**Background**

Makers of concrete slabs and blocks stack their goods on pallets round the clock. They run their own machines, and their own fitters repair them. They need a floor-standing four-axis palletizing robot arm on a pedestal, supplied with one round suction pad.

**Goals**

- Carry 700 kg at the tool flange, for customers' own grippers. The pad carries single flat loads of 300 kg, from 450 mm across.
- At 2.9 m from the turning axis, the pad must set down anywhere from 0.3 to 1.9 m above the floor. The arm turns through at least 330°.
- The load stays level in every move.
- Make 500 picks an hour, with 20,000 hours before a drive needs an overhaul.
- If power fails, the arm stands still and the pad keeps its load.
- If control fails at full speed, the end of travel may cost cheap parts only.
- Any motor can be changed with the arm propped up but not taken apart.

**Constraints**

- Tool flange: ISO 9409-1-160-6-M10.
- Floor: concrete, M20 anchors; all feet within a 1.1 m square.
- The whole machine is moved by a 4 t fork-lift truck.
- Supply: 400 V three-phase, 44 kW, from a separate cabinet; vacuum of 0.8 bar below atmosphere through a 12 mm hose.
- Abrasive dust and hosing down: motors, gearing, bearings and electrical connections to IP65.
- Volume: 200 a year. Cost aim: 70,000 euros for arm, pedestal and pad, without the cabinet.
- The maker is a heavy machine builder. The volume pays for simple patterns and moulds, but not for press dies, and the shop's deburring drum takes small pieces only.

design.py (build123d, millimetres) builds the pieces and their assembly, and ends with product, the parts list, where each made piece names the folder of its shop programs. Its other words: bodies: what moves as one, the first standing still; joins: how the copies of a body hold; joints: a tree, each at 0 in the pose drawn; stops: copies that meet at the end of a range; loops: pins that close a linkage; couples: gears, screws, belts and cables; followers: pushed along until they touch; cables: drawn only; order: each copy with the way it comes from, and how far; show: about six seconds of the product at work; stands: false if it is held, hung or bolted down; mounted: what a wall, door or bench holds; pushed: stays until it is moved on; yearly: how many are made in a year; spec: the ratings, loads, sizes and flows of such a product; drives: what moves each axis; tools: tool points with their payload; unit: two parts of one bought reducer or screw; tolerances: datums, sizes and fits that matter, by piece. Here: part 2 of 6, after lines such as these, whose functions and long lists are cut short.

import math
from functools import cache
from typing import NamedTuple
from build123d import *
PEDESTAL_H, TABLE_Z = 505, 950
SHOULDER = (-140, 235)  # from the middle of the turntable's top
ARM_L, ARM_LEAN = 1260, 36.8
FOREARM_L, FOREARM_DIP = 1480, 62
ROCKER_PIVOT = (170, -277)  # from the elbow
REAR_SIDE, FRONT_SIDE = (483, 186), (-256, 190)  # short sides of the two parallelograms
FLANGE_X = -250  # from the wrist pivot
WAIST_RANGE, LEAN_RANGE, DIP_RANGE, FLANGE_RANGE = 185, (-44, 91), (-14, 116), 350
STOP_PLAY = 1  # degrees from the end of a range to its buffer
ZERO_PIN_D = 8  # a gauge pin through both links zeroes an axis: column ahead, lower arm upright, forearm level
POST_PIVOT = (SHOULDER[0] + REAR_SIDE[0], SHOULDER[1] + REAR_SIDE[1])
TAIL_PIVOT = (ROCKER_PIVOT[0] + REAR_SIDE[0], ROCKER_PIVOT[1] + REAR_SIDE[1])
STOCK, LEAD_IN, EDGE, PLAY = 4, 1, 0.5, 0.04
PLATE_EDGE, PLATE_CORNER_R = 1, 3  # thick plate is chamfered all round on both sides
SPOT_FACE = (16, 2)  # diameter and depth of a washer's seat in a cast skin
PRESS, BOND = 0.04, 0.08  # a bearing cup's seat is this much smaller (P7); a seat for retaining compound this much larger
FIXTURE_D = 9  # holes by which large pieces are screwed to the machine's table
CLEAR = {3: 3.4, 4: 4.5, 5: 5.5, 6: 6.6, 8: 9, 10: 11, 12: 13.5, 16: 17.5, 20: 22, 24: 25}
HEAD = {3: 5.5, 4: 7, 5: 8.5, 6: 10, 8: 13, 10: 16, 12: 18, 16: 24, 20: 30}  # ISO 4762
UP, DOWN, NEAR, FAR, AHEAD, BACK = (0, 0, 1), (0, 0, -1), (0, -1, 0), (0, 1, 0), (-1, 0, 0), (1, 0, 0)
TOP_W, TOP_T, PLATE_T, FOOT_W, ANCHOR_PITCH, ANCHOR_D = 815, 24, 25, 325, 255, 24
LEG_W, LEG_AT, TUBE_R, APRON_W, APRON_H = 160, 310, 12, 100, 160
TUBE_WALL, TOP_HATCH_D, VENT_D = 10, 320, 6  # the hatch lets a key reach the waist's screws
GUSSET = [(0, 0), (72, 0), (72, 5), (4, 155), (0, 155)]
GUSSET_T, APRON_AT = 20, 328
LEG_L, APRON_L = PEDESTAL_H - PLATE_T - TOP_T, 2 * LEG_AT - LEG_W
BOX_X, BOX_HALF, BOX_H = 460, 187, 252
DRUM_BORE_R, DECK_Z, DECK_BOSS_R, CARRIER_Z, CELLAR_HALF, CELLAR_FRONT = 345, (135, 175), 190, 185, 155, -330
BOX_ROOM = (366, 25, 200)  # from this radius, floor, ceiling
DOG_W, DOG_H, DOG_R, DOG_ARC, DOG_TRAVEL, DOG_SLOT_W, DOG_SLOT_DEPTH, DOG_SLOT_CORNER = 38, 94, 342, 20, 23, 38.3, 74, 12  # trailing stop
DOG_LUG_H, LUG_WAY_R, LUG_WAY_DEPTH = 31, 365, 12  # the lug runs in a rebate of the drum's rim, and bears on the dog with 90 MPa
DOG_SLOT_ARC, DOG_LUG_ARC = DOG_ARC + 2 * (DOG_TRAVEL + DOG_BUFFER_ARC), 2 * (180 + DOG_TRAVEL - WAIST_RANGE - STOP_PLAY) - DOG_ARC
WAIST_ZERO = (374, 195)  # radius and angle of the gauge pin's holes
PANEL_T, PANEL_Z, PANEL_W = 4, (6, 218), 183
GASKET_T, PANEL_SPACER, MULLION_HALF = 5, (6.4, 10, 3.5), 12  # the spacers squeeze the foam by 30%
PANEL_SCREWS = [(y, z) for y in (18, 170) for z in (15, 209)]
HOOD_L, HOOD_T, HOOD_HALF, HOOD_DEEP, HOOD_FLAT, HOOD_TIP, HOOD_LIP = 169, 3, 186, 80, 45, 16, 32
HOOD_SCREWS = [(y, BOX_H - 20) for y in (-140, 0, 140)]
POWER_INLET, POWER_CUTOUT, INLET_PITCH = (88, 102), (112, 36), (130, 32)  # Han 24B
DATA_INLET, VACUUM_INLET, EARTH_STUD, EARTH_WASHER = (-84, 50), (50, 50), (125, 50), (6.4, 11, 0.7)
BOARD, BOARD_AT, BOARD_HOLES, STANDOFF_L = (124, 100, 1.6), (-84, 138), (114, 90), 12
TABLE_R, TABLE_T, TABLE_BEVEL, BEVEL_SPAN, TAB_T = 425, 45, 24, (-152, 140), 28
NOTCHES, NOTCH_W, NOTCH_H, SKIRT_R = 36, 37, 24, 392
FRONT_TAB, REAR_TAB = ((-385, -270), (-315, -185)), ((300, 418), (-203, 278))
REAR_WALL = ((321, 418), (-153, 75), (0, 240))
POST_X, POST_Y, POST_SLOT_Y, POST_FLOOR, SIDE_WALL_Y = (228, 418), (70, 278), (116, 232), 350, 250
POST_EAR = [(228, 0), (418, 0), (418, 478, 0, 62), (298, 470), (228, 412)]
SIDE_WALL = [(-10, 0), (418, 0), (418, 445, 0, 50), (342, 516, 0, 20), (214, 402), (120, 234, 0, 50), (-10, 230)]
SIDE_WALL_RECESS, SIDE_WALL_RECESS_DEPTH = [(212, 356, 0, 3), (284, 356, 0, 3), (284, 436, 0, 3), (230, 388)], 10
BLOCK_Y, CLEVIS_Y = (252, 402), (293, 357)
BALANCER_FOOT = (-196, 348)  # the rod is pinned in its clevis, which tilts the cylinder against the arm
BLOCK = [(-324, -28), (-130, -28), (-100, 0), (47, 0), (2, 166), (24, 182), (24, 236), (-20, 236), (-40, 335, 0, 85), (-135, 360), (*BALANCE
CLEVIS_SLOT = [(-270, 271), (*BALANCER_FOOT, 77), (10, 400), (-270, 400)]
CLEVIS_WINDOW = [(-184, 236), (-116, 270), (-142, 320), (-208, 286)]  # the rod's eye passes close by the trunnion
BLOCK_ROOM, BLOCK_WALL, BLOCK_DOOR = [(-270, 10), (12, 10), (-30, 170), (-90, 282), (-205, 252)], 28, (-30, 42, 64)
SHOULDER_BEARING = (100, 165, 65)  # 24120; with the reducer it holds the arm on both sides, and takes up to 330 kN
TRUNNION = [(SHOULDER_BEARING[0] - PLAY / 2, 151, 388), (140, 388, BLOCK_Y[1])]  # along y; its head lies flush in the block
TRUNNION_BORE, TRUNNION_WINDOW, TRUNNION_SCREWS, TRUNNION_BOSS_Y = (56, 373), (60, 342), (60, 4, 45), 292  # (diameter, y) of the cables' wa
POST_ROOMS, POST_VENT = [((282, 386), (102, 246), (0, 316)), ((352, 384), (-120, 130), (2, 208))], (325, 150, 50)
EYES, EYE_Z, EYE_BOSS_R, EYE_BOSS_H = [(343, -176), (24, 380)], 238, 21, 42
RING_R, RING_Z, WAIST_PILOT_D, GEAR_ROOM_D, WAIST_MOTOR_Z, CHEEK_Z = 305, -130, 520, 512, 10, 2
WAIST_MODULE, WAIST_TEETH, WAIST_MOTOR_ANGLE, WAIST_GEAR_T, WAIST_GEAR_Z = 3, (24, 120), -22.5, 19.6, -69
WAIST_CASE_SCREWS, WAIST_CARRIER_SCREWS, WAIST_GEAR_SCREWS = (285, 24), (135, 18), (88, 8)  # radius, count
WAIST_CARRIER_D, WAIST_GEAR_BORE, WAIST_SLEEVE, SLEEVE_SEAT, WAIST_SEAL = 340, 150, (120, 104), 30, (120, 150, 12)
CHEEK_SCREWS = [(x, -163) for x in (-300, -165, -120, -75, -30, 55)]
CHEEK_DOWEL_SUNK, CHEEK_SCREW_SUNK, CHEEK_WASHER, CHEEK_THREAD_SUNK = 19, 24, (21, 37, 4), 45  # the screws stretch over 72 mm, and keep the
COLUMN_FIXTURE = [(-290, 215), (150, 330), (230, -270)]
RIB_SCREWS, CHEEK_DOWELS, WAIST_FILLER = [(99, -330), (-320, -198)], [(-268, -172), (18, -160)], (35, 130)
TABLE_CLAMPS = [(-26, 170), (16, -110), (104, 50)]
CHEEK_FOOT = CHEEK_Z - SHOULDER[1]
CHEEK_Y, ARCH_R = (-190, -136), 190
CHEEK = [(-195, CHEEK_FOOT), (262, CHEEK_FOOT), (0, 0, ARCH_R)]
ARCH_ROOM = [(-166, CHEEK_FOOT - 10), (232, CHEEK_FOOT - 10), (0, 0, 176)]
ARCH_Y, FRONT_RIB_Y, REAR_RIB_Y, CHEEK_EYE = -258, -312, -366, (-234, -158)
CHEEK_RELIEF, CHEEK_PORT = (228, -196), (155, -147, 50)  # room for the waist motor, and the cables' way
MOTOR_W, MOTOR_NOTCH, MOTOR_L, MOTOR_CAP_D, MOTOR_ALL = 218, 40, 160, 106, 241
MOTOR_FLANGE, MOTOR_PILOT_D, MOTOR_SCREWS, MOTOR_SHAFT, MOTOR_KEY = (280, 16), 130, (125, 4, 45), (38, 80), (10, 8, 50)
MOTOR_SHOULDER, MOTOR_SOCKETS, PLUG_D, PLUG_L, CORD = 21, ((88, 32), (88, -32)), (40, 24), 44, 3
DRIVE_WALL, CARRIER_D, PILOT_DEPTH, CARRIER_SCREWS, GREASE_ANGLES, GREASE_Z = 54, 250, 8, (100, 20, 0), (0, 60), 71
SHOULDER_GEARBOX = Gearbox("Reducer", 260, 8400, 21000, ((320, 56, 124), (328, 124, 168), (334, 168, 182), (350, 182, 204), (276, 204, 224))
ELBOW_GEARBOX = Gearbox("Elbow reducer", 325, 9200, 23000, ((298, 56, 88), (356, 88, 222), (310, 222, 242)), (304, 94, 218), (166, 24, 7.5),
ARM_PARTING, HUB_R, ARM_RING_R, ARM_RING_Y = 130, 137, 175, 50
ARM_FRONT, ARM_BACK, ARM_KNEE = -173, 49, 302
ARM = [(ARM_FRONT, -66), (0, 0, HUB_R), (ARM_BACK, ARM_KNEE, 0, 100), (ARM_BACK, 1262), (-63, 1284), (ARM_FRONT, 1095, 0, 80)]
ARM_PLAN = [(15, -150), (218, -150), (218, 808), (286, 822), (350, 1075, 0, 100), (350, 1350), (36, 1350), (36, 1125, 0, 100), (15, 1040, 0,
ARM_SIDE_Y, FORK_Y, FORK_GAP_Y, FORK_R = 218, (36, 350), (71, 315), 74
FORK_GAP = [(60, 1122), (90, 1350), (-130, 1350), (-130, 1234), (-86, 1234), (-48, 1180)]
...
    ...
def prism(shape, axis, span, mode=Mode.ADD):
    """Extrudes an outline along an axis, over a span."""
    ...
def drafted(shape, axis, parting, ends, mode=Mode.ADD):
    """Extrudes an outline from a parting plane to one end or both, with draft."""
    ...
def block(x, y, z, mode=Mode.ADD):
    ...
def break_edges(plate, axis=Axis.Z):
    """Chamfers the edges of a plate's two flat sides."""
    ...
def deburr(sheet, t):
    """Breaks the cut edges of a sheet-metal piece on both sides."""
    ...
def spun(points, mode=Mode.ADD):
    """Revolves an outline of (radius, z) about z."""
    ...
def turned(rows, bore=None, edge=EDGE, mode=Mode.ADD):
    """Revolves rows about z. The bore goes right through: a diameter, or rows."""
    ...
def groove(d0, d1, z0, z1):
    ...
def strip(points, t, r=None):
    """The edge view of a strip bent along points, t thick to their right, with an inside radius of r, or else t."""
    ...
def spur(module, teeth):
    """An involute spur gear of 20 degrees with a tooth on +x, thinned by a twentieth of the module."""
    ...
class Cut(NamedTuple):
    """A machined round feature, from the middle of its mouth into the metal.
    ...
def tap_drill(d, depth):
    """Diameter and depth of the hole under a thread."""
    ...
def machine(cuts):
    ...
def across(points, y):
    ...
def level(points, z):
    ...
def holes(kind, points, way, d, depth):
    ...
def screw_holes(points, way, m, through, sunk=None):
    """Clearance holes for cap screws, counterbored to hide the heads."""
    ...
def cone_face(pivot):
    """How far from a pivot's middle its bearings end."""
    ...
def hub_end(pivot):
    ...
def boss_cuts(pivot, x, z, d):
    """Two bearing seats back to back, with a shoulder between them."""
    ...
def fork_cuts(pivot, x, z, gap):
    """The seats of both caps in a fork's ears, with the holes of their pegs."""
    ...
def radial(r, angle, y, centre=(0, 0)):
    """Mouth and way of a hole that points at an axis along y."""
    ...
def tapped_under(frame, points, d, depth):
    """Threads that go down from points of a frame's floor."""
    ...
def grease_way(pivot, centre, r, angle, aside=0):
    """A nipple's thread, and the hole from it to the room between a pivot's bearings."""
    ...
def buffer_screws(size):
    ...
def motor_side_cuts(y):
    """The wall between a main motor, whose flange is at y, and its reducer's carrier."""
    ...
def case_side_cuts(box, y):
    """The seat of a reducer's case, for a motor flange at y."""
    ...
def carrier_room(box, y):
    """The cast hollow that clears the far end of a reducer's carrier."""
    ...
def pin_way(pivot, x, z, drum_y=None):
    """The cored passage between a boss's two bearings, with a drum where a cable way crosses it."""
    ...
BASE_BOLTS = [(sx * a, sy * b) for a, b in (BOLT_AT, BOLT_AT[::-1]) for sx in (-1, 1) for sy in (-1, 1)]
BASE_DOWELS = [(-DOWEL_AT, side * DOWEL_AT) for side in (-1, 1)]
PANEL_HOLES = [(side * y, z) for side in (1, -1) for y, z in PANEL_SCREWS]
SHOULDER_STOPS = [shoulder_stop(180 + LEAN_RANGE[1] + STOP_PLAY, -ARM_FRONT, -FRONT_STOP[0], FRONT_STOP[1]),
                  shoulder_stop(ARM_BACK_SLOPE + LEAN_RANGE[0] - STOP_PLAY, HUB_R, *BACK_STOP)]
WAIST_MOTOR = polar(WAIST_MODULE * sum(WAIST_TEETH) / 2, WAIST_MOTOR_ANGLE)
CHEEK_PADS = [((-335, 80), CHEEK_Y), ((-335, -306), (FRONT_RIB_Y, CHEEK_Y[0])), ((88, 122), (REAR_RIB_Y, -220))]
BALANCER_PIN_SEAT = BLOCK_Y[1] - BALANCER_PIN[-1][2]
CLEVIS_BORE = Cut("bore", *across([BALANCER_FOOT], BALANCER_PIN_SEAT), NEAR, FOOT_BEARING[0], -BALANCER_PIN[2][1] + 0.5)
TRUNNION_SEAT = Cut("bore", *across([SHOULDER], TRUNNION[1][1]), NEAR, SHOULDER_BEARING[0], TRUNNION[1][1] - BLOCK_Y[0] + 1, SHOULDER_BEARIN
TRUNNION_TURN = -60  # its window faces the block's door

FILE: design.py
COLUMN_CUTS = [Cut("face", (0, 0, RING_Z), UP, 2 * RING_R, inner=WAIST_PILOT_D),
               Cut("pilot", (0, 0, RING_Z), UP, WAIST_PILOT_D, 32, GEAR_ROOM_D),
               *holes("tap", level(circle_of(*WAIST_CASE_SCREWS), RING_Z), UP, 16, 30),
               Cut("pilot", (0, 0, 0), DOWN, WAIST_SEAL[1], WAIST_SEAL[2] + 6, WAIST_SLEEVE[0] + 8),
               Cut("face", (*WAIST_MOTOR, WAIST_MOTOR_Z), DOWN, MOTOR_W - 16, inner=MOTOR_PILOT_D), Cut("pilot", (*WAIST_MOTOR, WAIST_MOTOR_Z), DOWN, MOTOR_PILOT_D, 14, MOTOR_PILOT_D - 40),
               *holes("tap", level(circle_of(*MOTOR_SCREWS, WAIST_MOTOR), WAIST_MOTOR_Z), DOWN, 12, 24),
               *holes("drill", level(CHEEK_SCREWS, -TABLE_T), UP, CLEAR[20], TABLE_T + CHEEK_Z), *holes("spot", level(CHEEK_SCREWS, -TABLE_T), UP, CHEEK_WASHER[1] + 2, CHEEK_SCREW_SUNK),
               *screw_holes(level(RIB_SCREWS, -TABLE_T), UP, 12, TABLE_T + CHEEK_Z, 17),
               *holes("ream", level(CHEEK_DOWELS, CHEEK_Z), DOWN, 16, TABLE_T + CHEEK_Z + 2), *holes("tap", level(CHEEK_DOWELS, -TABLE_T), UP, 20, 20), Cut("tap", (*WAIST_FILLER, 0), DOWN, 12, TABLE_T + 4),
               *holes("tap", level(EYES, EYE_Z), DOWN, 20, 34), *(cut for stop in SHOULDER_STOPS for cut in tapped_under(stop, buffer_screws(BUFFER), 10, 20)),
               Cut("ream", (*polar(*WAIST_ZERO), 0), DOWN, ZERO_PIN_D, TABLE_T + 2), Cut("ream", *across([polar(*SHOULDER_ZERO, SHOULDER)], BLOCK_Y[0]), FAR, ZERO_PIN_D, BLOCK_WALL + 2),
               Cut("drill", *across([polar(*SHOULDER_ZERO, SHOULDER)], BLOCK_Y[1]), NEAR, ZERO_PIN_D + 2, BLOCK_WALL + 2),
               *fork_cuts(POST, *POST_PIVOT, POST_SLOT_Y),
               *holes("spot", across([BALANCER_FOOT], BLOCK_Y[1]), NEAR, BALANCER_PIN[-1][0] + 5, BALANCER_PIN[-1][2]),
               CLEVIS_BORE, *holes("tap", across([BALANCER_FOOT], BLOCK_Y[0]), FAR, BALANCER_PIN[0][0], 28),
               Cut("room", *across([SHOULDER], BLOCK_Y[1]), NEAR, TRUNNION[1][0] + 1, BLOCK_Y[1] - TRUNNION[1][1], SHOULDER_BEARING[0]), TRUNNION_SEAT,
               *holes("tap", across(circle_of(*TRUNNION_SCREWS[:2], TRUNNION_SCREWS[2] + TRUNNION_TURN, SHOULDER), TRUNNION[1][1]), NEAR, 8, 18),
               *holes("tap", level(TABLE_CLAMPS, 0), DOWN, 8, 13), *holes("drill", level(COLUMN_FIXTURE, 0), DOWN, FIXTURE_D, TABLE_T + 2)]


@cache
def column_skin():
    with BuildPart() as column:
        rim = -TABLE_T - NOTCH_H
        spun([(0, -TABLE_T), (SKIRT_R, -TABLE_T), (SKIRT_R, rim), (TABLE_R, rim), (TABLE_R, 0), (0, 0)])
        bevel = sketch([(TABLE_R - TABLE_BEVEL, 0), (TABLE_R + 8, -TABLE_BEVEL), (TABLE_R + 8, 0)], "y", 0)
        revolve(bevel.rotate(Axis.Z, BEVEL_SPAN[0]), Axis.Z, BEVEL_SPAN[1] - BEVEL_SPAN[0], mode=Mode.SUBTRACT)  # the front has no bevel
        with Locations((0, 0, rim)), PolarLocations(TABLE_R, NOTCHES, 180 / NOTCHES):
            Box(2 * TABLE_BEVEL, NOTCH_W, 2 * NOTCH_H, mode=Mode.SUBTRACT)
        spun(oblong((GEAR_ROOM_D / 2, RING_R), (RING_Z, -TABLE_T)))
        prism(Rot(0, 0, 180) * sector(*about(DOG_W / 2, DOG_R), DOG_LUG_ARC), "z", (-TABLE_T - DOG_LUG_H, -TABLE_T))  # pushes the stop dog
        for tab in (FRONT_TAB, REAR_TAB):
            block(*tab, (-TAB_T, 0))
        block(*REAR_WALL)
        prism([(POST_Y[0] - 20, REAR_WALL[2][1]), (POST_Y[0], REAR_WALL[2][1] - 20), (POST_Y[0], REAR_WALL[2][1] + 20)], "x", POST_X)
        prism(POST_EAR, "y", (POST_Y[0], POST_SLOT_Y[0]))
        block(POST_X, POST_Y, (0, POST_FLOOR))
        prism(disc(85, POST_X[0] - 62, REAR_LINK_Y), "z", (0, POST_FLOOR), Mode.SUBTRACT)
        prism(SIDE_WALL, "y", (SIDE_WALL_Y, POST_Y[1]))
        prism([(150, 0), *SIDE_WALL[1:5], (150, 289)], "y", (POST_SLOT_Y[1], SIDE_WALL_Y))
        prism(SIDE_WALL_RECESS, "y", (POST_SLOT_Y[1], POST_SLOT_Y[1] + SIDE_WALL_RECESS_DEPTH), Mode.SUBTRACT)
        prism(BLOCK, "y", BLOCK_Y)
        prism(CLEVIS_SLOT, "y", CLEVIS_Y, Mode.SUBTRACT)
        for stop, depth in zip(SHOULDER_STOPS, (15, 175)):  # a seat on the turntable, and a strut from the post
            extrude(stop * outline(oblong(about(BUFFER[0] / 2 + 2), about(BUFFER[1] / 2 - 4))), -depth)
        for (x, y), toward in zip(EYES, ((0, 30), (-30, 0))):
            prism([(x, y, EYE_BOSS_R - 1), (x + toward[0], y + toward[1], EYE_BOSS_R - 1)], "z", (EYE_Z - EYE_BOSS_H, EYE_Z))
        prism(oblong(about(MOTOR_W / 2 - 2, WAIST_MOTOR[0]), about(MOTOR_W / 2 - 2, WAIST_MOTOR[1]), 12), "z", (0, WAIST_MOTOR_Z))
        for pad in CHEEK_PADS:
            block(*pad, (0, CHEEK_Z))
    return column.part


@cache
def column_body():
    with BuildPart() as column:
        add(column_skin())
        prism(disc(WAIST_SLEEVE[0] / 2 + 4), "z", (-TABLE_T, 0), Mode.SUBTRACT)
        prism(disc(MOTOR_PILOT_D / 2 - 20, *WAIST_MOTOR), "z", (WAIST_GEAR_Z - 22, WAIST_MOTOR_Z), Mode.SUBTRACT)
        prism([(*p, 0, 20) for p in BLOCK_ROOM], "y", (BLOCK_Y[0] + BLOCK_WALL, BLOCK_Y[1] - BLOCK_WALL), Mode.SUBTRACT)
        for x, y, z in POST_ROOMS:
            prism(oblong(x, y, 12), "z", z, Mode.SUBTRACT)
        prism(disc(POST_VENT[2] / 2, *POST_VENT[:2]), "z", (-TABLE_T, 0), Mode.SUBTRACT)
        prism(disc(CLEVIS_BORE.d / 2 - 3, *BALANCER_FOOT), "y", (BALANCER_PIN_SEAT - CLEVIS_BORE.depth - 1, BLOCK_Y[1]), Mode.SUBTRACT)
        prism(disc(TRUNNION[1][0] / 2 + 5, *SHOULDER), "y", (BLOCK_Y[0], TRUNNION_BOSS_Y))
        prism(disc(SHOULDER_BEARING[0] / 2 + 3, *SHOULDER), "y", (TRUNNION_BOSS_Y, BLOCK_Y[1] - BLOCK_WALL), Mode.SUBTRACT)
        prism(CLEVIS_WINDOW, "y", CLEVIS_Y, Mode.SUBTRACT)
        prism(disc(BLOCK_DOOR[2] / 2, *BLOCK_DOOR[:2]), "y", (BLOCK_Y[0], BLOCK_Y[0] + 2 * BLOCK_WALL), Mode.SUBTRACT)
    return column.part


def make_column():
    with BuildPart() as column:
        add(column_body())
        machine(COLUMN_CUTS)
    return column.part


def under_cheek(points, sunk=0):
    return [(x - SHOULDER[0], y, CHEEK_FOOT + sunk) for x, y in points]


CHEEK_FIXTURE = across([(-135, -140), (150, -90)], CHEEK_Y[1])
CHEEK_CUTS = [*holes("drill", CHEEK_FIXTURE, NEAR, FIXTURE_D, DRIVE_WALL + 2), *motor_side_cuts(CHEEK_Y[0]), Cut("face", (0, CHEEK_Y[1], 0), NEAR, SHOULDER_GEARBOX.case[0][0] + 4, inner=CARRIER_D),
              *holes("drill", under_cheek(CHEEK_SCREWS), UP, CLEAR[20], CHEEK_THREAD_SUNK), *holes("tap", under_cheek(CHEEK_SCREWS, CHEEK_THREAD_SUNK), UP, 20, 43), *holes("tap", under_cheek(RIB_SCREWS), UP, 12, 24),
              *holes("ream", under_cheek(CHEEK_DOWELS), UP, 16, 24), Cut("tap", (*CHEEK_EYE, EYE_Z - SHOULDER[1]), DOWN, 20, 34)]


@cache
def cheek_body():
    with BuildPart() as cheek:
        drafted([(-195, CHEEK_FOOT - 10), (265, CHEEK_FOOT - 10), CHEEK[2]], "y", CHEEK_Y[1], [REAR_RIB_Y])
        block(about(300), (REAR_RIB_Y, 0), (CHEEK_FOOT - 20, CHEEK_FOOT), Mode.SUBTRACT)
        drafted(ARCH_ROOM, "y", REAR_RIB_Y, [CHEEK_Y[0]], Mode.SUBTRACT)
        for span, foot in (((-300, 0), FRONT_RIB_Y), ((0, 300), REAR_RIB_Y)):  # the ribs run out from the arch to their feet
            prism([(-400, CHEEK_FOOT), (foot, CHEEK_FOOT), (ARCH_Y, 40), (ARCH_Y, 200), (-400, 200)], "x", span, Mode.SUBTRACT)
        block((CHEEK_RELIEF[0] - 24, CHEEK_RELIEF[0] + 4), (CHEEK_RELIEF[1] - 20, CHEEK_Y[0]), (CHEEK_FOOT, CHEEK_FOOT + 90))
        block((CHEEK_RELIEF[0], 300), (CHEEK_RELIEF[1], 0), (CHEEK_FOOT, 0), Mode.SUBTRACT)
        top = EYE_Z - SHOULDER[1]
        prism([(*CHEEK_EYE, EYE_BOSS_R), (-ARCH_R + 5, CHEEK_EYE[1], EYE_BOSS_R)], "z", (top - EYE_BOSS_H - 6, top))
        prism(disc(CHEEK_PORT[2] / 2, *CHEEK_PORT[:2]), "y", CHEEK_Y, Mode.SUBTRACT)
    return cheek.part


def make_motor_cheek():
    with BuildPart() as cheek:
        add(cheek_body())
        machine(CHEEK_CUTS)
    return cheek.part


ARM_FACE_Y = CHEEK_Y[0] + SHOULDER_GEARBOX.seat
ARM_EARTH_SPOT = Cut("spot", (ARM_BACK, ARM_PARTING, ARM_EARTH_Z), AHEAD, *SPOT_FACE)
ARM_EARTH = Cut("tap", (ARM_BACK - ARM_EARTH_SPOT.depth, ARM_PARTING, ARM_EARTH_Z), AHEAD, 6, 13)
RAIL_SCREWS = [(ARM_BACK, RAIL_Y, z) for z in RAIL_SCREWS_Z]
UPPER_PIN_SEAT = BALANCER_Y + EYE_W / 2 + 2
ARM_CUTS = [*case_side_cuts(SHOULDER_GEARBOX, CHEEK_Y[0]), *fork_cuts(ARM_PIVOT, 0, ARM_L, FORK_GAP_Y),
            Cut("ream", *across([polar(*SHOULDER_ZERO)], ARM_SIDE_Y), NEAR, ZERO_PIN_D, 16), Cut("drill", (ARM_BACK, *ARM_PORT[:2]), AHEAD, ARM_PORT[2], 38), ARM_EARTH_SPOT, ARM_EARTH,
            *holes("sink", RAIL_SCREWS, AHEAD, 8, ARM_BACK - RAIL_X[1] + 3),
            Cut("pilot", (0, ARM_SIDE_Y, 0), NEAR, SHOULDER_BEARING[1] + BOND, SHOULDER_BEARING[2], SHOULDER_BEARING[1] - 14),
            Cut("face", *across([BALANCER_HEAD], CLEVIS_Y[0]), NEAR, 2 * ARM_BOSS_R, inner=BUSH[0]),
            Cut("bore", *across([BALANCER_HEAD], CLEVIS_Y[0]), NEAR, BUSH[0], CLEVIS_Y[0] - UPPER_PIN_SEAT - HEAD_PIN[2][1], HEAD_PIN[0][0]),
            *holes("tap", across([BALANCER_HEAD], UPPER_PIN_SEAT + HEAD_PIN[2][1]), NEAR, HEAD_PIN[0][0], 28)]


@cache
def arm_skin():
    with BuildPart() as arm:
        drafted(ARM, "y", ARM_PARTING, (0, FORK_Y[1]))
        prism(ARM_PLAN, "x", about(200), Mode.INTERSECT)
        prism(disc(FORK_R, 0, ARM_L), "y", FORK_Y)
        prism(FORK_GAP, "y", FORK_GAP_Y, Mode.SUBTRACT)
        prism(disc(ARM_RING_R), "y", (ARM_FACE_Y, ARM_RING_Y))
        drafted(ARM_GUSSET, "y", ARM_SIDE_Y, [ARM_PLAN[3][0]])
        drafted(disc(ARM_BOSS_R, *BALANCER_HEAD), "y", ARM_SIDE_Y, [CLEVIS_Y[0]])
        block(about(200), (CLEVIS_Y[0], FORK_Y[1]), about(HEAD_EYE_R + 4, BALANCER_HEAD[1]), Mode.SUBTRACT)
    return arm.part


@cache
def arm_body():
    with BuildPart() as arm:
        add(arm_skin())
        prism(ARM_ROOM, "y", ARM_ROOM_Y, Mode.SUBTRACT)
        for x, y, z in (ARM_HEAD_ROOM, ARM_MOUTH):
            prism(oblong(x, y, 15), "z", z, Mode.SUBTRACT)
        ends = [RAIL_Z[0] - RAIL_RELIEF, *(end for z in RAIL_SCREWS_Z for end in about(RAIL_LAND / 2, z)), RAIL_Z[1] + RAIL_RELIEF]
        for span in zip(ends[::2], ends[1::2]):
            block((RAIL_X[0], RAIL_X[1] + RAIL_RELIEF), (ARM_PORT[0] - ARM_PORT[2], RAIL_Y + RAIL_W / 2 + RAIL_RELIEF), span, Mode.SUBTRACT)
        prism(disc(ARM_GEAR_BOSS[0]), "y", (ARM_RING_Y, ARM_GEAR_BOSS[1]))  # the wall behind the reducer
        prism(disc(HUB_R - 27), "y", (ARM_HUB_Y, ARM_SIDE_Y))
        prism(disc(SHOULDER_BEARING[1] / 2 - 7), "y", (ARM_HUB_Y, ARM_SIDE_Y), Mode.SUBTRACT)
        prism(ARM_BOSS_ROOM, "y", ARM_BOSS_ROOM_Y, Mode.SUBTRACT)
        carrier_room(SHOULDER_GEARBOX, CHEEK_Y[0])
    return arm.part


def make_lower_arm():
    with BuildPart() as arm:
        add(arm_body())
        machine(ARM_CUTS)
    return arm.part


RAIL_CUTS = holes("tap", level([(z, 0) for z in (*RAIL_POSTS_Z, *RAIL_SCREWS_Z)], RAIL_X[1] - RAIL_X[0]), DOWN, 8, RAIL_X[1] - RAIL_X[0] + 3)


def make_loom_rail():
    """Flat, with x for the arm's z."""
    with BuildPart() as rail:
        prism(oblong(RAIL_Z, about(RAIL_W / 2), 6), "z", (0, RAIL_X[1] - RAIL_X[0]))
        machine(RAIL_CUTS)
    return rail.part


ELBOW_STOPS = [Rot(0, -angle, 0) * Pos(*ELBOW_STOP, 0) * Rot(turn, 0, 0) for angle, turn in zip(ELBOW_LUG, (180, 0))]  # the buffers' seats on the forearm
ELBOW_LANDINGS = [(stop, dip + side * STOP_PLAY) for stop, dip, side in zip(ELBOW_STOPS, DIP_RANGE, (-1, 1))]
ROCKER_GREASE = grease_way(ARM_PIVOT, ROCKER_PIVOT, ROCKER_BOSS_R, 190, 30)
ROCKER_FIXTURE = [*holes("drill", across([ROCKER_LUG[0][:2], (236, -112), (556, -14), (512, 4)], WEB_Y[0]), FAR, FIXTURE_D, 120), Cut("drill", (236, ROCKER_Y[1], -112), NEAR, FIXTURE_D, 50)]
ROCKER_CUTS = [*case_side_cuts(ELBOW_GEARBOX, ELBOW_MOTOR_Y),
               *boss_cuts(ARM_PIVOT, *ROCKER_PIVOT, 2 * ROCKER_BOSS_R), *fork_cuts(TAIL, *TAIL_PIVOT, TAIL_GAP_Y), *fork_cuts(FRONT, *FRONT_SIDE, NOSE_GAP_Y),
               *holes("tap", across(FOOT_SCREWS, WEB_Y[0]), FAR, 8, 16), Cut("ream", *radial(ROCKER_R + ABUTMENT_L, *ELBOW_ZERO), ZERO_PIN_D, ROCKER_R + ABUTMENT_L - ROOT_R),
               *ROCKER_GREASE, *ROCKER_FIXTURE]


def abutment(stop, dip, span=(0, ABUTMENT_L)):
    """The outline of the block that one of the forearm's buffers lands on, over a span from its face."""
    face = Rot(0, 90 - dip, 0) * stop * Pos(0, 0, ELBOW_BUFFER[2])
    corners = [(face * Pos(x, 0, z)).position for x, z in oblong(about(ELBOW_BUFFER[0] / 2 + 6), span)]
    return [(p.X, p.Z) for p in corners][::round(Plane(face).y_dir.Y)]

@cache
def rocker_skin():
    with BuildPart() as rocker:
        drafted(WEB, "y", ROCKER_PARTING, TAIL_Y)
        near = [(-300, WEB_Y[0]), (TAIL_FLARE[0], WEB_Y[0]), (TAIL_FLARE[1], TAIL_Y[0]), (800, TAIL_Y[0])]
        far = [(800, TAIL_Y[1]), (TAIL_FLARE[1], TAIL_Y[1]), (TAIL_FLARE[0], WEB_Y[1]), (-300, WEB_Y[1])]
        add(prism(near + far, "z", about(600), Mode.PRIVATE).rotate(Axis.Y, TAIL_ANGLE), mode=Mode.INTERSECT)
        prism(disc(TAIL_R, *TAIL_PIVOT), "y", TAIL_Y)
        prism(TAIL_GAP, "y", TAIL_GAP_Y, Mode.SUBTRACT)
        prism(Face(outline(FOOT).outer_wire().offset_2d(2)), "y", (FOOT_Y, WEB_Y[0]), Mode.SUBTRACT)  # landing of the cable bridge
        drafted(TEARDROP, "y", ROCKER_PARTING, (WEB_Y[0], ROCKER_Y[1]))
        drafted(disc(ROCKER_R - 2), "y", WEB_Y[0], [ROCKER_Y[0]])
        drafted(disc(ROCKER_BOSS_R, *ROCKER_PIVOT), "y", ROCKER_PARTING, about(ARM_PIVOT.boss, ARM_PIVOT.y))
        drafted(ROCKER_LUG, "y", ROCKER_PARTING, [WEB_Y[0]])
        ConvexPolyhedron(CROWN)
        ConvexPolyhedron(NOSE_FLARE)
        prism(NOSE, "y", NOSE_Y)
        for landing in ELBOW_LANDINGS:
            prism(abutment(*landing), "y", (NOSE_GAP_Y[0], NOSE_Y[1]))
        prism(abutment(*ELBOW_LANDINGS[0], (-ABUTMENT_L, 0)), "y", (NOSE_Y[0], ROCKER_Y[0] + STOCK), Mode.SUBTRACT)  # the buffer's way under the nose
        prism(NOSE_GAP, "y", NOSE_GAP_Y, Mode.SUBTRACT)
        prism(disc(ROOT_R + 3), "y", (0, ROCKER_Y[0]), Mode.SUBTRACT)
    return rocker.part


@cache
def rocker_body():
    with BuildPart() as rocker:
        add(rocker_skin())
        prism(ROCKER_ROOM, "y", ROCKER_ROOM_Y, Mode.SUBTRACT)
        prism(ROCKER_WINDOW, "y", (WEB_Y[0], ROCKER_PARTING), Mode.SUBTRACT)
        prism([(*p, 0, 12) for p in ROCKER_POCKET], "y", ROCKER_POCKET_Y, Mode.SUBTRACT)
        prism(NOSE_POCKET, "z", NOSE_POCKET_Z, Mode.SUBTRACT)
        pin_way(ARM_PIVOT, *ROCKER_PIVOT, ROCKER_PARTING)
        prism(disc(ELBOW_GEARBOX.case[1][0] / 2 + STOCK), "y", (ROCKER_Y[0], ELBOW_MOTOR_Y + ELBOW_GEARBOX.seat), Mode.SUBTRACT)
        carrier_room(ELBOW_GEARBOX, ELBOW_MOTOR_Y)
    return rocker.part


def make_rocker():
    with BuildPart() as rocker:
        add(rocker_body())
        machine(ROCKER_CUTS)
    return rocker.part


FOREARM_GREASE = grease_way(WRIST_PIVOT, (0, -FOREARM_L), TIP_R, 330)
FOREARM_CUTS = [*motor_side_cuts(ELBOW_MOTOR_Y), Cut("room", (0, COLLAR_Y, 0), NEAR, ELBOW_GEARBOX.case[0][0] + 4, COLLAR_Y - NECK[-1][1], CARRIER_D),
                *boss_cuts(WRIST_PIVOT, 0, -FOREARM_L, 2 * TIP_R), *holes("tap", across([*CABLE_PLATE_SCREWS, ELBOW_CLAMP_AT], FOREARM_FACE_Y), FAR, 8, 15), *FOREARM_GREASE,
                *(cut for stop in ELBOW_STOPS for cut in tapped_under(stop, buffer_screws(ELBOW_BUFFER), 10, 20)),
                Cut("ream", *radial(NECK[-3][0], 90 + ELBOW_ZERO[0], ELBOW_ZERO[1]), ZERO_PIN_D, 16),
                *(Cut("drill", *radial(COLLAR_R, 90 - angle, ELBOW_MOTOR_Y + GREASE_Z), 14, 12) for angle in GREASE_ANGLES)]  # the last two reach the reducer's plugs


@cache
def forearm_skin():
    with BuildPart() as forearm:
        prism(FOREARM_PLAN, "x", about(300))
        revolve(outline(NECK), Axis.Y)
        drafted(FOREARM, "y", FOREARM_PARTING, (FOREARM_FACE_Y, NECK[-1][1]), Mode.INTERSECT)
        drafted(disc(TIP_R, 0, -FOREARM_L), "y", FOREARM_PARTING, about(WRIST_PIVOT.boss))
        drafted(disc(COLLAR_R), "y", NECK[-1][1], [COLLAR_Y])
        lug = sector(COLLAR_R - 5, ELBOW_STOP[0] + ELBOW_BUFFER[0] / 2, ELBOW_LUG[1] - ELBOW_LUG[0])
        prism(Rot(0, 0, sum(ELBOW_LUG) / 2) * (lug - disc(15, ELBOW_STOP[0] - 12)).face(), "y", (0, COLLAR_Y))
    return forearm.part


@cache
def forearm_body():
    with BuildPart() as room:
        prism(FOREARM_ROOM_PLAN, "x", about(200))
        prism(FOREARM_ROOM, "y", about(200), Mode.INTERSECT)
    with BuildPart() as forearm:
        add(forearm_skin())
        add(room.part, mode=Mode.SUBTRACT)
        prism(disc(POCKET_D / 2), "y", (FOREARM_FACE_Y, ELBOW_MOTOR_Y), Mode.SUBTRACT)
        prism(disc(FOREARM_PORT[2] / 2, *FOREARM_PORT[:2]), "y", (FOREARM_FACE_Y, FOREARM_FACE_Y + 60), Mode.SUBTRACT)
        prism([(x, z - FOREARM_L) for x, z in TIP_WINDOW], "y", about(TIP_WINDOW_HALF), Mode.SUBTRACT)
        pin_way(WRIST_PIVOT, 0, -FOREARM_L, WRIST_PIVOT.y)
    return forearm.part


def make_forearm():
    with BuildPart() as forearm:
        add(forearm_body())
        machine(FOREARM_CUTS)
    return forearm.part


REAR_LINK_GREASE = [cut for z, angle in ((0, 270), (ARM_L, 90)) for cut in grease_way(TAIL, (0, z), REAR_LINK[0][2], angle)]
REAR_LINK_CUTS = [cut for z in (0, ARM_L) for cut in boss_cuts(TAIL, 0, z, 2 * REAR_LINK[0][2])] + REAR_LINK_GREASE


@cache
def rear_link_skin():
    with BuildPart() as link:
        drafted(REAR_LINK, "y", REAR_LINK_Y, about(REAR_LINK_W / 2, REAR_LINK_Y))
        face = REAR_LINK_Y + REAR_LINK_W / 2
        drafted(oblong(*REAR_RECESS, 4), "y", face, [face - REAR_RECESS_DEPTH], Mode.SUBTRACT)
        with Locations((sum(REAR_RECESS[0]) / 2, face - REAR_RECESS_DEPTH - 2, 0)):
            z0, z1 = REAR_RECESS[1][0] + 8, REAR_RECESS[1][1] - 8
            add(spun([(0, z0), (REAR_BEAD_R, z0 + 3), (REAR_BEAD_R, z1 - 3), (0, z1)], Mode.PRIVATE))
    return link.part


@cache
def rear_link_body():
    with BuildPart() as link:
        add(rear_link_skin())
        prism([(*p, 0, 10) for p in REAR_ROOM], "y", REAR_ROOM_Y, Mode.SUBTRACT)
        for z in CORE_HOLES_Z:
            prism(disc(CORE_HOLE_D / 2, REAR_LINK_Y, z), "x", (0, CORE_HOLE_D), Mode.SUBTRACT)
        for z in (0, ARM_L):
            pin_way(TAIL, 0, z)
    return link.part


def make_rear_link():
    with BuildPart() as link:
        add(rear_link_body())
        machine(REAR_LINK_CUTS)
    return link.part


FRONT_LINK_CUTS = [cut for x, z in ((0, 0), FRONT_LINK_END) for cut in (
    Cut("spot", (x, FRONT.y - FRONT.boss, z), FAR, BEARINGS[FRONT.bearing][1] - 6, FRONT.boss + 5), *boss_cuts(FRONT, x, z, 0)[1::2])]
FRONT_LINK_FIXTURE = holes("drill", across([(-26, -80), (sum(SHANK_X) / 2, -1400)], FRONT.y + FRONT.boss), NEAR, FIXTURE_D, FRONT_LINK_W + 2)
FRONT_LINK_GREASE = [cut for (*eye, r), angle in ((FRONT_LINK[0], 130), (FRONT_LINK[2], 200)) for cut in grease_way(FRONT, eye, r, angle)]


def make_front_link():
    with BuildPart() as link:
        prism(FRONT_LINK, "y", about(FRONT_LINK_W / 2, FRONT_LINK_Y))
        break_edges(link, Axis.Y)
        machine(FRONT_LINK_CUTS + FRONT_LINK_FIXTURE + FRONT_LINK_GREASE)
    return link.part


PLATE_HOLES = [p for p in circle_of(*PLATE_SCREWS) if p[0] > 1 - PLATE_SCREWS[0]]  # none under the motor
PLATE_TOP = GEAR_PLATE[1][2]
SLOPE_TOP, SLOPE_FOOT = (Vector(x, 0, z) for x, z in WRIST_GAP[:2])
HATCH_FRAME = Plane(SLOPE_FOOT, SLOPE_TOP - SLOPE_FOOT, Vector(FAR).cross(SLOPE_TOP - SLOPE_FOOT)).location
HATCH_CUTS = tapped_under(HATCH_FRAME, oblong(*HATCH_SCREWS), 6, 12)
WRIST_CUTS = [Cut("pilot", (FLANGE_X, 0, WRIST_FLOOR), UP, GEAR_PLATE_D, PLATE_TOP - WRIST_FLOOR, 70),
              *holes("tap", [(FLANGE_X + x, y, PLATE_TOP) for x, y in PLATE_HOLES], UP, 10, 22),
              *fork_cuts(WRIST_PIVOT, 0, 0, about(WRIST_GAP_HALF)), *fork_cuts(FRONT, *FRONT_SIDE, NOSE_GAP_Y)]


@cache
def wrist_skin():
    with BuildPart() as wrist:
        drafted(WRIST, "y", 0, about(WRIST_HALF))
        drafted(WRIST_NOSE, "y", 0, about(WRIST_NOSE_HALF))
        prism(disc(WRIST_HALF - 0.5, FLANGE_X, 0), "z", (WRIST_FLOOR, PLATE_TOP))
        prism(WRIST_GAP, "y", about(WRIST_GAP_HALF), Mode.SUBTRACT)
        prism(WRIST_EAR, "y", NOSE_Y)
        prism(WRIST_SLOT, "y", NOSE_GAP_Y, Mode.SUBTRACT)
        for x in WRIST_RIBS_X:
            prism(WRIST_RIB, "x", (x, x + WRIST_RIB_T))
        prism(WRIST_BRACE, "x", about(10, FRONT_SIDE[0] - 20))
    return wrist.part


@cache
def wrist_body():
    with BuildPart() as wrist:
        add(wrist_skin())
        prism(WRIST_ROOM, "y", about(WRIST_ROOM_HALF), Mode.SUBTRACT)
        prism(oblong(*WRIST_PORT[1:], 12), "x", WRIST_PORT[0], Mode.SUBTRACT)
        extrude(HATCH_FRAME * outline(oblong(*HATCH, 10)), -30, mode=Mode.SUBTRACT)  # a hand reaches the motor's plugs and the hose
    return wrist.part


def make_wrist_housing():
    with BuildPart() as wrist:
        add(wrist_body())
        machine(WRIST_CUTS + HATCH_CUTS)
    return wrist.part


def make_wrist_cover():
    with BuildPart() as cover:
        with BuildSketch():
            add(outline(oblong(*HATCH_COVER, 6)))
            with Locations(oblong(*HATCH_SCREWS)):
                Circle(CLEAR[6] / 2, mode=Mode.SUBTRACT)
        extrude(amount=HATCH_T)
    return cover.part


# ======== Pedestal

TOP_CUTS = [*holes("tap", level(BASE_BOLTS, TOP_T), DOWN, 24, TOP_T + 6), *holes("ream", level(BASE_DOWELS, TOP_T), DOWN, 20, TOP_T + 2)]
ANCHORS = level(oblong(about(ANCHOR_PITCH / 2), about(ANCHOR_PITCH / 2)), PLATE_T)
ANCHOR_CUTS = holes("drill", ANCHORS, DOWN, ANCHOR_D, PLATE_T + 2)
APRON_CUTS = [Cut("drill", (0, 0, -APRON_H / 2), UP, VENT_D, TUBE_WALL + 2)]


def top_blank():
    with BuildSketch() as blank:
        RectangleRounded(TOP_W, TOP_W, PLATE_CORNER_R)
        Circle(TOP_HATCH_D / 2, mode=Mode.SUBTRACT)
    return blank.face()


def make_top_plate():
    with BuildPart() as plate:
        extrude(top_blank(), TOP_T)
        break_edges(plate)
        machine(TOP_CUTS)
    return plate.part


def foot_blank():
    with BuildSketch() as blank:
        RectangleRounded(FOOT_W, FOOT_W, PLATE_CORNER_R)
        Circle(ANCHOR_D / 2, mode=Mode.SUBTRACT)  # vents the leg
    return blank.face()


def make_foot_plate():
    with BuildPart() as plate:
        extrude(foot_blank(), PLATE_T)
        break_edges(plate)
        machine(ANCHOR_CUTS)
        chamfer(plate.edges(Select.LAST).group_by(Axis.Z)[-1], PLATE_EDGE)
    return plate.part


def make_gusset():
    with BuildPart() as gusset:
        prism(GUSSET, "z", (0, GUSSET_T))
    return gusset.part


def make_leg():
    with BuildPart() as leg:
        with BuildSketch():
            RectangleRounded(LEG_W, LEG_W, TUBE_R)
            RectangleRounded(LEG_W - 2 * TUBE_WALL, LEG_W - 2 * TUBE_WALL, TUBE_R - TUBE_WALL, mode=Mode.SUBTRACT)
        extrude(amount=LEG_L)
    return leg.part


def make_apron():
    with BuildPart() as apron:
        with BuildSketch(Plane.YZ):
            RectangleRounded(APRON_W, APRON_H, TUBE_R)
            RectangleRounded(APRON_W - 2 * TUBE_WALL, APRON_H - 2 * TUBE_WALL, TUBE_R - TUBE_WALL, mode=Mode.SUBTRACT)
        extrude(amount=APRON_L / 2, both=True)
        machine(APRON_CUTS)
    return apron.part


# ======== Connector box; the panels lie flat, with x for the base's y and y for its z

INLET_SCREWS = oblong(about(INLET_PITCH[0] / 2, POWER_INLET[0]), about(INLET_PITCH[1] / 2, POWER_INLET[1]))
BOARD_SCREWS = oblong(about(BOARD_HOLES[0] / 2, BOARD_AT[0]), about(BOARD_HOLES[1] / 2, BOARD_AT[1]))
POWER_PANEL_CUTS = [*holes("tap", level(INLET_SCREWS, PANEL_T), DOWN, 4, PANEL_T + 2), *holes("drill", level([EARTH_STUD], PANEL_T), DOWN, CLEAR[6], PANEL_T + 2)]
DATA_PANEL_CUTS = holes("drill", level(BOARD_SCREWS, PANEL_T), DOWN, 4.2, PANEL_T + 1)


def panel(side, gland_at):
    """A panel's blank, with its screw holes and the hole for an M20 bulkhead."""
    with BuildSketch() as blank:
        add(outline(oblong(sorted((side, side * (1 + PANEL_W))), PANEL_Z, 2)))
        with Locations([(side * y, z) for y, z in PANEL_SCREWS]):
            Circle(CLEAR[6] / 2, mode=Mode.SUBTRACT)
        with Locations(gland_at):
            Circle(10.25, mode=Mode.SUBTRACT)
    return blank.sketch


def make_power_panel():
    with BuildPart() as plate:
        extrude(panel(1, VACUUM_INLET), PANEL_T)
        block(about(POWER_CUTOUT[0] / 2, POWER_INLET[0]), about(POWER_CUTOUT[1] / 2, POWER_INLET[1]), (0, PANEL_T), Mode.SUBTRACT)
        machine(POWER_PANEL_CUTS)
    return plate.part


def make_data_panel():
    with BuildPart() as plate:
        extrude(panel(-1, DATA_INLET), PANEL_T)
        machine(DATA_PANEL_CUTS)
    return plate.part


def make_panel_gasket():
    with BuildPart() as gasket:
        with BuildSketch():
            add(outline(oblong(about(PANEL_W), PANEL_Z, 2)))
            for side in (-1, 1):
                add(outline(oblong(sorted((side * MULLION_HALF, side * (CELLAR_HALF + 6))), BOX_ROOM[1:], 8)), mode=Mode.SUBTRACT)
            with Locations(PANEL_HOLES):
                Circle(PANEL_SPACER[1] / 2 - 0.2, mode=Mode.SUBTRACT)  # keeps the spacers captive
        extrude(amount=GASKET_T)
    return gasket.part


HOOD_SIDE = [(3 * HOOD_T, -HOOD_DEEP), (HOOD_FLAT, -HOOD_DEEP), (HOOD_L, -HOOD_TIP), (3 * HOOD_T, -HOOD_TIP)]
HOOD_LIP_HALF = HOOD_HALF - 4 * HOOD_T


def make_hood():
    with BuildPart() as hood:
        prism(strip([(-HOOD_HALF, -HOOD_TIP), (-HOOD_HALF, 0), (HOOD_HALF, 0), (HOOD_HALF, -HOOD_TIP)], HOOD_T), "x", (HOOD_SIDE[0][0], HOOD_L))
        for side in (-1, 1):
            prism(HOOD_SIDE, "y", (side * (HOOD_HALF - HOOD_T), side * HOOD_HALF))
        prism(strip([(0, -HOOD_LIP), (0, 0), (HOOD_SIDE[0][0], 0)], HOOD_T), "y", about(HOOD_LIP_HALF))
        for y, z in HOOD_SCREWS:
            prism(disc(CLEAR[6] / 2, y, z - BOX_H), "x", (0, HOOD_T), Mode.SUBTRACT)
        deburr(hood, HOOD_T)
    return hood.part


def make_resolver_board():
    with BuildPart() as board:
        with BuildSketch():
            Rectangle(*BOARD[:2])
            with GridLocations(*BOARD_HOLES, 2, 2):
                Circle(1.6, mode=Mode.SUBTRACT)
        extrude(amount=BOARD[2])
    return board.part


# ======== Gears, sleeves and the waist stop

WAIST_SLEEVE_Z = PEDESTAL_H + CARRIER_Z - SLEEVE_SEAT - TABLE_Z
WAIST_SLEEVE_ROWS = [(WAIST_SLEEVE[0], WAIST_SLEEVE_Z, 0)]
WRIST_SLEEVE_ROWS = [(WRIST_SLEEVE[0], WRIST_CARRIER[1] - SLEEVE_SEAT, PLATE_TOP - 1)]
WAIST_PINION = [(56, MOTOR_SHOULDER, MOTOR_SHAFT[1] - 23), (WAIST_MODULE * (WAIST_TEETH[0] + 2), MOTOR_SHAFT[1] - 23, MOTOR_SHAFT[1] + 1)]
WRIST_PINION = [(WRIST_MODULE * (WRIST_TEETH[0] + 2), WRIST_SHAFT[1] - WRIST_KEY[2] - 2, WRIST_SHAFT[1] + 1)]
WRIST_GEAR = [(WRIST_MODULE * (WRIST_TEETH[1] + 2), *WRIST_GEAR_Z)]
WRIST_GEAR_HOLES = level(circle_of(*WRIST_GEAR_SCREWS), WRIST_GEAR_Z[1])
WRIST_GEAR_CUTS = [*holes("spot", WRIST_GEAR_HOLES, DOWN, HEAD[4] + 1, WRIST_GEAR_SUNK), *holes("drill", WRIST_GEAR_HOLES, DOWN, CLEAR[4], WRIST_GEAR_Z[1] - WRIST_GEAR_Z[0] + 1)]
WAIST_GEAR_CUTS = [Cut("pilot", (0, 0, 0), UP, WAIST_GEAR_BORE, WAIST_GEAR_T, WAIST_GEAR_BORE),
                   *screw_holes(level(circle_of(*WAIST_GEAR_SCREWS), WAIST_GEAR_T), DOWN, 8, WAIST_GEAR_T)]


def keyway_top(shaft, key):
    """DIN 6885: how far a hub's keyway reaches from the axis."""
    return shaft[0] / 2 + key[1] * 0.4 + 0.2


def keyed_bore(shaft, key, span):
    prism(disc(shaft[0] / 2), "z", span, Mode.SUBTRACT)
    block((0, keyway_top(shaft, key)), about(key[0] / 2), span, Mode.SUBTRACT)


def make_waist_pinion():
    with BuildPart() as pinion:
        turned(WAIST_PINION, MOTOR_SHAFT[0])
        prism(spur(WAIST_MODULE, WAIST_TEETH[0]), "z", (0, 100), Mode.INTERSECT)
        keyed_bore(MOTOR_SHAFT, MOTOR_KEY, (0, 100))
    return pinion.part


def make_waist_gear():
    with BuildPart() as gear:
        prism(spur(WAIST_MODULE, WAIST_TEETH[1]), "z", (0, WAIST_GEAR_T))
        machine(WAIST_GEAR_CUTS)
    return gear.part


def make_wrist_pinion():
    with BuildPart() as pinion:
        turned(WRIST_PINION, WRIST_SHAFT[0])
        prism(spur(WRIST_MODULE, WRIST_TEETH[0]), "z", (0, 100), Mode.INTERSECT)
        keyed_bore(WRIST_SHAFT, WRIST_KEY, (0, 100))
    return pinion.part


def make_wrist_gear():
    with BuildPart() as gear:
        turned(WRIST_GEAR, WRIST_GEAR_BORE)
        prism(spur(WRIST_MODULE, WRIST_TEETH[1]), "z", WRIST_GEAR_Z, Mode.INTERSECT)
        machine(WRIST_GEAR_CUTS)
    return gear.part


def make_waist_sleeve():
    with BuildPart() as sleeve:
        turned(WAIST_SLEEVE_ROWS, WAIST_SLEEVE[1], LEAD_IN)
    return sleeve.part


def make_wrist_sleeve():
    with BuildPart() as sleeve:
        turned(WRIST_SLEEVE_ROWS, WRIST_SLEEVE[1], LEAD_IN)
    return sleeve.part


def make_stop_dog():
    with BuildPart() as dog:
        prism(sector(*about(DOG_W / 2, DOG_R), DOG_ARC), "z", (0, DOG_H))
    return dog.part


# ======== Pivot pins and caps

def pin_rows(pivot):
    """The ground rows of a pin: its ends slide in the caps, its middle carries the cones."""
    bore, hub, end = BEARINGS[pivot.bearing][0], cone_face(pivot), pivot.face - CAP_FLOOR - PIN_GAP / 2
    return [(bore - PLAY, -end, -hub), (bore, -hub, hub), (bore - PLAY, hub, end)]


def cap_screws(pivot, z):
    return level(circle_of(CAP_SCREWS[pivot.bearing][2], 4, 45), z)


def pin_cuts(pivot):
    (m, length, _), end = CAP_SCREWS[pivot.bearing], pin_rows(pivot)[-1][2]
    return [cut for z, way in ((-end, UP), (end, DOWN)) for cut in holes("tap", cap_screws(pivot, z), way, m, length - CAP_FLOOR + 3)]


def cap_rows(pivot):
    return [(BEARINGS[pivot.bearing][3] - PLAY, hub_end(pivot), pivot.seat), (pivot.cap_d, pivot.seat, pivot.face)]


def cap_cuts(pivot):
    peg_d, _, peg_r = CAP_PEGS[pivot.bearing]
    return [Cut("bore", (0, 0, hub_end(pivot)), UP, BEARINGS[pivot.bearing][0], pivot.face - CAP_FLOOR - hub_end(pivot)),
            *holes("sink", cap_screws(pivot, pivot.face), DOWN, CAP_SCREWS[pivot.bearing][0], CAP_FLOOR + 1), Cut("drill", (peg_r, 0, pivot.seat), UP, CLEAR[peg_d], PEG_PROUD + 5)]


def spacer_size(pivot):
    """Rows and bore."""
    bore, _, width, *_ = BEARINGS[pivot.bearing]
    return [(bore + 2 * SPACER_WALL, width - cone_face(pivot) + SHIM, cone_face(pivot) - width)], bore + 0.2


def pivot_pin(pivot):
    with BuildPart() as pin:
        turned(pin_rows(pivot), edge=LEAD_IN)
        machine(pin_cuts(pivot))
    return pin.part


def pivot_cap(pivot):
    with BuildPart() as cap:
        turned(cap_rows(pivot), edge=LEAD_IN)
        machine(cap_cuts(pivot))
    return cap.part


def pivot_spacer(pivot):
    with BuildPart() as spacer:
        turned(*spacer_size(pivot))
    return spacer.part


def cap_cover(pivot):
    with BuildPart() as cover:
        with BuildSketch():
            Circle(pivot.cap_d / 2 - LEAD_IN)
        extrude(amount=pivot.cover)
    return cover.part


TRUNNION_CUTS = [Cut("spot", (SHOULDER_BEARING[0] / 2, 0, TRUNNION_WINDOW[1]), AHEAD, TRUNNION_WINDOW[0], SHOULDER_BEARING[0] / 2 - 5),
                 *screw_holes(level(circle_of(*TRUNNION_SCREWS), BLOCK_Y[1]), DOWN, 8, BLOCK_Y[1] - TRUNNION[1][1]), Cut("tap", (0, 0, BLOCK_Y[1]), DOWN, 12, 16)]  # the last takes a puller


def make_trunnion():
    start = TRUNNION[0][1]
    with BuildPart() as trunnion:
        turned(TRUNNION, edge=LEAD_IN)
        machine([Cut("bore", (0, 0, start), UP, TRUNNION_BORE[0], TRUNNION_BORE[1] - start), *TRUNNION_CUTS])
    return trunnion.part


def make_arm_pin():
    return pivot_pin(ARM_PIVOT)


def make_rear_link_pin():
    return pivot_pin(TAIL)


def make_front_link_pin():
    return pivot_pin(FRONT)


def make_wrist_pin():
    return pivot_pin(WRIST_PIVOT)


def make_arm_cap():
    return pivot_cap(ARM_PIVOT)


def make_tail_cap():
    return pivot_cap(TAIL)


def make_post_cap():
    return pivot_cap(POST)


def make_front_link_cap():
    return pivot_cap(FRONT)


def make_wrist_cap():
    return pivot_cap(WRIST_PIVOT)


def make_arm_spacer():
    return pivot_spacer(ARM_PIVOT)


def make_rear_link_spacer():
    return pivot_spacer(TAIL)


def make_front_link_spacer():
    return pivot_spacer(FRONT)


def make_wrist_spacer():
    return pivot_spacer(WRIST_PIVOT)


def make_arm_cap_cover():
    return cap_cover(ARM_PIVOT)

def make_tail_cap_cover():
    return cap_cover(TAIL)


# ======== Balancer: a nitrogen cylinder that pulls its rod in, with 102 bar (105 kN) at its shortest and 132 bar (16,800 N m) at full lean, 147 after a quick stroke
# Its foot bearing runs at 0.4 to 0.5 of its dynamic rating, and has a static safety of 1.6 at 170 bar
# A tenth of a litre of oil lies on the rod's seals, and the piston is packed with grease between its own

BARREL_HOLES = circle_of(*BARREL_SCREWS)
BARREL_ROOM = [(BARREL_BORE, BARREL_Z[0], PISTON_RUN_Z), (PISTON_D, PISTON_RUN_Z, BARREL_Z[1])]
SWITCH_SPOT = Cut("spot", (*polar(BARREL_D / 2, SWITCH_PORT[0]), SWITCH_PORT[1]), (*polar(-1, SWITCH_PORT[0]), 0), *SWITCH_SEAT)
SWITCH_TAP = Cut("tap", (*polar(BARREL_D / 2 - SWITCH_SPOT.depth, SWITCH_PORT[0]), SWITCH_PORT[1]), SWITCH_SPOT.way, 12, 21)
BARREL_CUTS = [*holes("tap", level(BARREL_HOLES, BARREL_Z[0]), UP, 10, 22), *holes("tap", level(BARREL_HOLES, BARREL_Z[1]), DOWN, 10, 22), SWITCH_SPOT, SWITCH_TAP]
BALANCER_HEAD_CUTS = [Cut("pilot", (0, 0, HEAD_Z[0]), UP, BARREL_D + 0.1, BARREL_Z[1] - HEAD_Z[0]),
                      *screw_holes(level(BARREL_HOLES, HEAD_Z[1]), DOWN, 10, HEAD_Z[1] - HEAD_Z[0]), Cut("tap", (*BREATHER_AT, HEAD_Z[1]), DOWN, 12, HEAD_Z[1] - HEAD_Z[0] + 1),
                      Cut("bore", (0, EYE_W / 2, 0), NEAR, BUSH[1] - PRESS, EYE_W, BUSH[1] - PRESS)]
GLAND = [(BARREL_D, -GLAND_T, 0), (BARREL_BORE - 2 * PLAY, 0, GLAND_SPIGOT)]
ROD_BUSH_Z = ROD_SEAL[2] - GLAND_T
GLAND_BORE = [(ROD_SEAL[1], -GLAND_T, ROD_BUSH_Z), (ROD_BUSH[1], ROD_BUSH_Z, ROD_BUSH_Z + ROD_BUSH[2]), (ROD_D + 0.2, ROD_BUSH_Z + ROD_BUSH[2], GLAND_SPIGOT)]
GLAND_GROOVES = [(ROD_D - 1, ROD_SEAL[1], z, z + ROD_SEAL[2]) for z in ROD_SEALS_Z]
GLAND_CUTS = screw_holes(level(BARREL_HOLES, -GLAND_T), UP, 10, GLAND_T)[:len(BARREL_HOLES)] + [
    cut for port in level(GAS_PORTS, -GLAND_T) for cut in (Cut("drill", port, UP, VENT_D, GLAND_T + GLAND_SPIGOT + 1), Cut("tap", port, UP, 12, 14))]
GAS_SEAL_Z, BACK_UP_RING = 12, (BARREL_BORE - 1.6 * CORD, BARREL_BORE, 1.4)  # the hard ring lies on the air side of the O-ring, and shuts the gap behind it
GAS_GROOVE = (BACK_UP_RING[0], BARREL_BORE + 1, GAS_SEAL_Z - 0.6 * CORD - BACK_UP_RING[2], GAS_SEAL_Z + 0.6 * CORD)
PISTON = [(PISTON_D - 0.5, 0, PISTON_T)]  # only its bands touch the bore
PISTON_GROOVES = [(size[0], PISTON_D + 1, z, z + size[2]) for size, places in ((PISTON_SEAL, PISTON_SEALS_Z), (GUIDE_BAND, GUIDE_BANDS_Z)) for z in places]
ROD = [(36, -40, -5), (33, -5, 0), (ROD_D - PLAY, 0, ROD_L), (33, ROD_L, ROD_L + 5), (36, ROD_L + 5, ROD_L + 40)]
ROD_TAP = (ROD[0][0], 44)  # blind in the piston, so that no gas passes along the thread
PISTON_CUTS = holes("drill", level(circle_of(42, 4), PISTON_T), DOWN, 2 * SPANNER_D, 12)
ROD_EYE = [(0, 0, ROD_EYE_R), (-ROD_EYE_NECK / 2, -ROD_EYE_L), (ROD_EYE_NECK / 2, -ROD_EYE_L)]
ROD_EYE_FLANK = math.degrees(math.acos(ROD_EYE_R / math.hypot(ROD_EYE_L, ROD_EYE_NECK / 2)) - math.atan2(ROD_EYE_L, ROD_EYE_NECK / 2))
ROD_EYE_NIPPLE = radial(ROD_EYE_R, ROD_EYE_FLANK, 0, polar(25, ROD_EYE_FLANK - 90))  # square to the flank, where the eye thickens
ROD_EYE_GREASE = [Cut("tap", *ROD_EYE_NIPPLE, 6, 7), Cut("drill", *ROD_EYE_NIPPLE, 3, 22)]
ROD_EYE_CUTS = [Cut("spot", (0, EYE_W / 2, 0), NEAR, FOOT_BEARING[1] - 7, EYE_W + 1), Cut("pilot", (0, EYE_W / 2, 0), NEAR, FOOT_BEARING[1] - PRESS, (EYE_W + FOOT_BEARING[2]) / 2),
                Cut("tap", (0, 0, -ROD_EYE_L), UP, *ROD_TAP), *ROD_EYE_GREASE]


@cache
def balancer_head_body():
    with BuildPart() as head:
        half, short = HEAD_W / 2, HEAD_W / 2 - HEAD_CORNER
        drafted(oblong(about(half), HEAD_Z), "y", 0, about(half))
        prism([tuple(Vector(*p).rotate(Axis.Z, turn))[:2] for turn in (0, 90, 180, 270) for p in ((half, short), (short, half))], "z", about(200), Mode.INTERSECT)
        drafted(disc(HEAD_EYE_R), "y", 0, about(EYE_W / 2))
        drafted(oblong(about(38), (HEAD_Z[1] - STOCK, 0)), "y", 0, about(EYE_W / 2))
    return head.part


def make_balancer_head():
    with BuildPart() as head:
        add(balancer_head_body())
        machine(BALANCER_HEAD_CUTS)
    return head.part


def make_balancer_barrel():
    with BuildPart() as barrel:
        turned([(BARREL_D, *BARREL_Z)], BARREL_ROOM, LEAD_IN)
        machine(BARREL_CUTS)
    return barrel.part


def make_balancer_gland():
    with BuildPart() as gland:
        turned(GLAND, GLAND_BORE)
        groove(*GAS_GROOVE)
        for seat in GLAND_GROOVES:
            groove(*seat)
        machine(GLAND_CUTS)
    return gland.part


def make_balancer_piston():
    with BuildPart() as piston:
        turned(PISTON)
        machine([Cut("bore", (0, 0, 0), UP, *ROD_TAP), Cut("spot", (0, 0, 0), UP, *tap_drill(*ROD_TAP)), *PISTON_CUTS])
        for seat in PISTON_GROOVES:
            groove(*seat)
    return piston.part


def make_balancer_rod():
    with BuildPart() as rod:
        turned(ROD, edge=LEAD_IN)
        for side in (-1, 1):
            block(sorted((side * ROD_FLATS / 2, side * ROD_D)), about(ROD_D), ROD_FLATS_Z, Mode.SUBTRACT)
    return rod.part


def make_rod_eye():
    with BuildPart() as eye:
        prism(ROD_EYE, "y", about(EYE_W / 2))
        break_edges(eye, Axis.Y)
        machine(ROD_EYE_CUTS)
    return eye.part


BALANCER_PIN_CUTS = holes("drill", level(circle_of(20, 2), BALANCER_PIN[-1][2]), DOWN, SPANNER_D, 6)


def headed_pin(rows):
    with BuildPart() as pin:
        turned(rows, edge=1.5)
        machine(BALANCER_PIN_CUTS)
    return pin.part


def make_balancer_pin():
    return headed_pin(BALANCER_PIN)


def make_balancer_head_pin():
    return headed_pin(HEAD_PIN)


# ======== Wrist drive and tool

WRIST_MOTOR_AT = (-WRIST_MODULE * sum(WRIST_TEETH) / 2, 0)
PLATE_UNDER = GEAR_PLATE[0][1]
GEAR_PLATE_BORE = [(WRIST_GEAR_ROOM[0], PLATE_UNDER, WRIST_GEAR_ROOM[1]), (WRIST_SEAL[0] + 2, WRIST_GEAR_ROOM[1], PLATE_TOP - WRIST_SEAL[2] - 2), (WRIST_SEAL[1], PLATE_TOP - WRIST_SEAL[2] - 2, PLATE_TOP)]
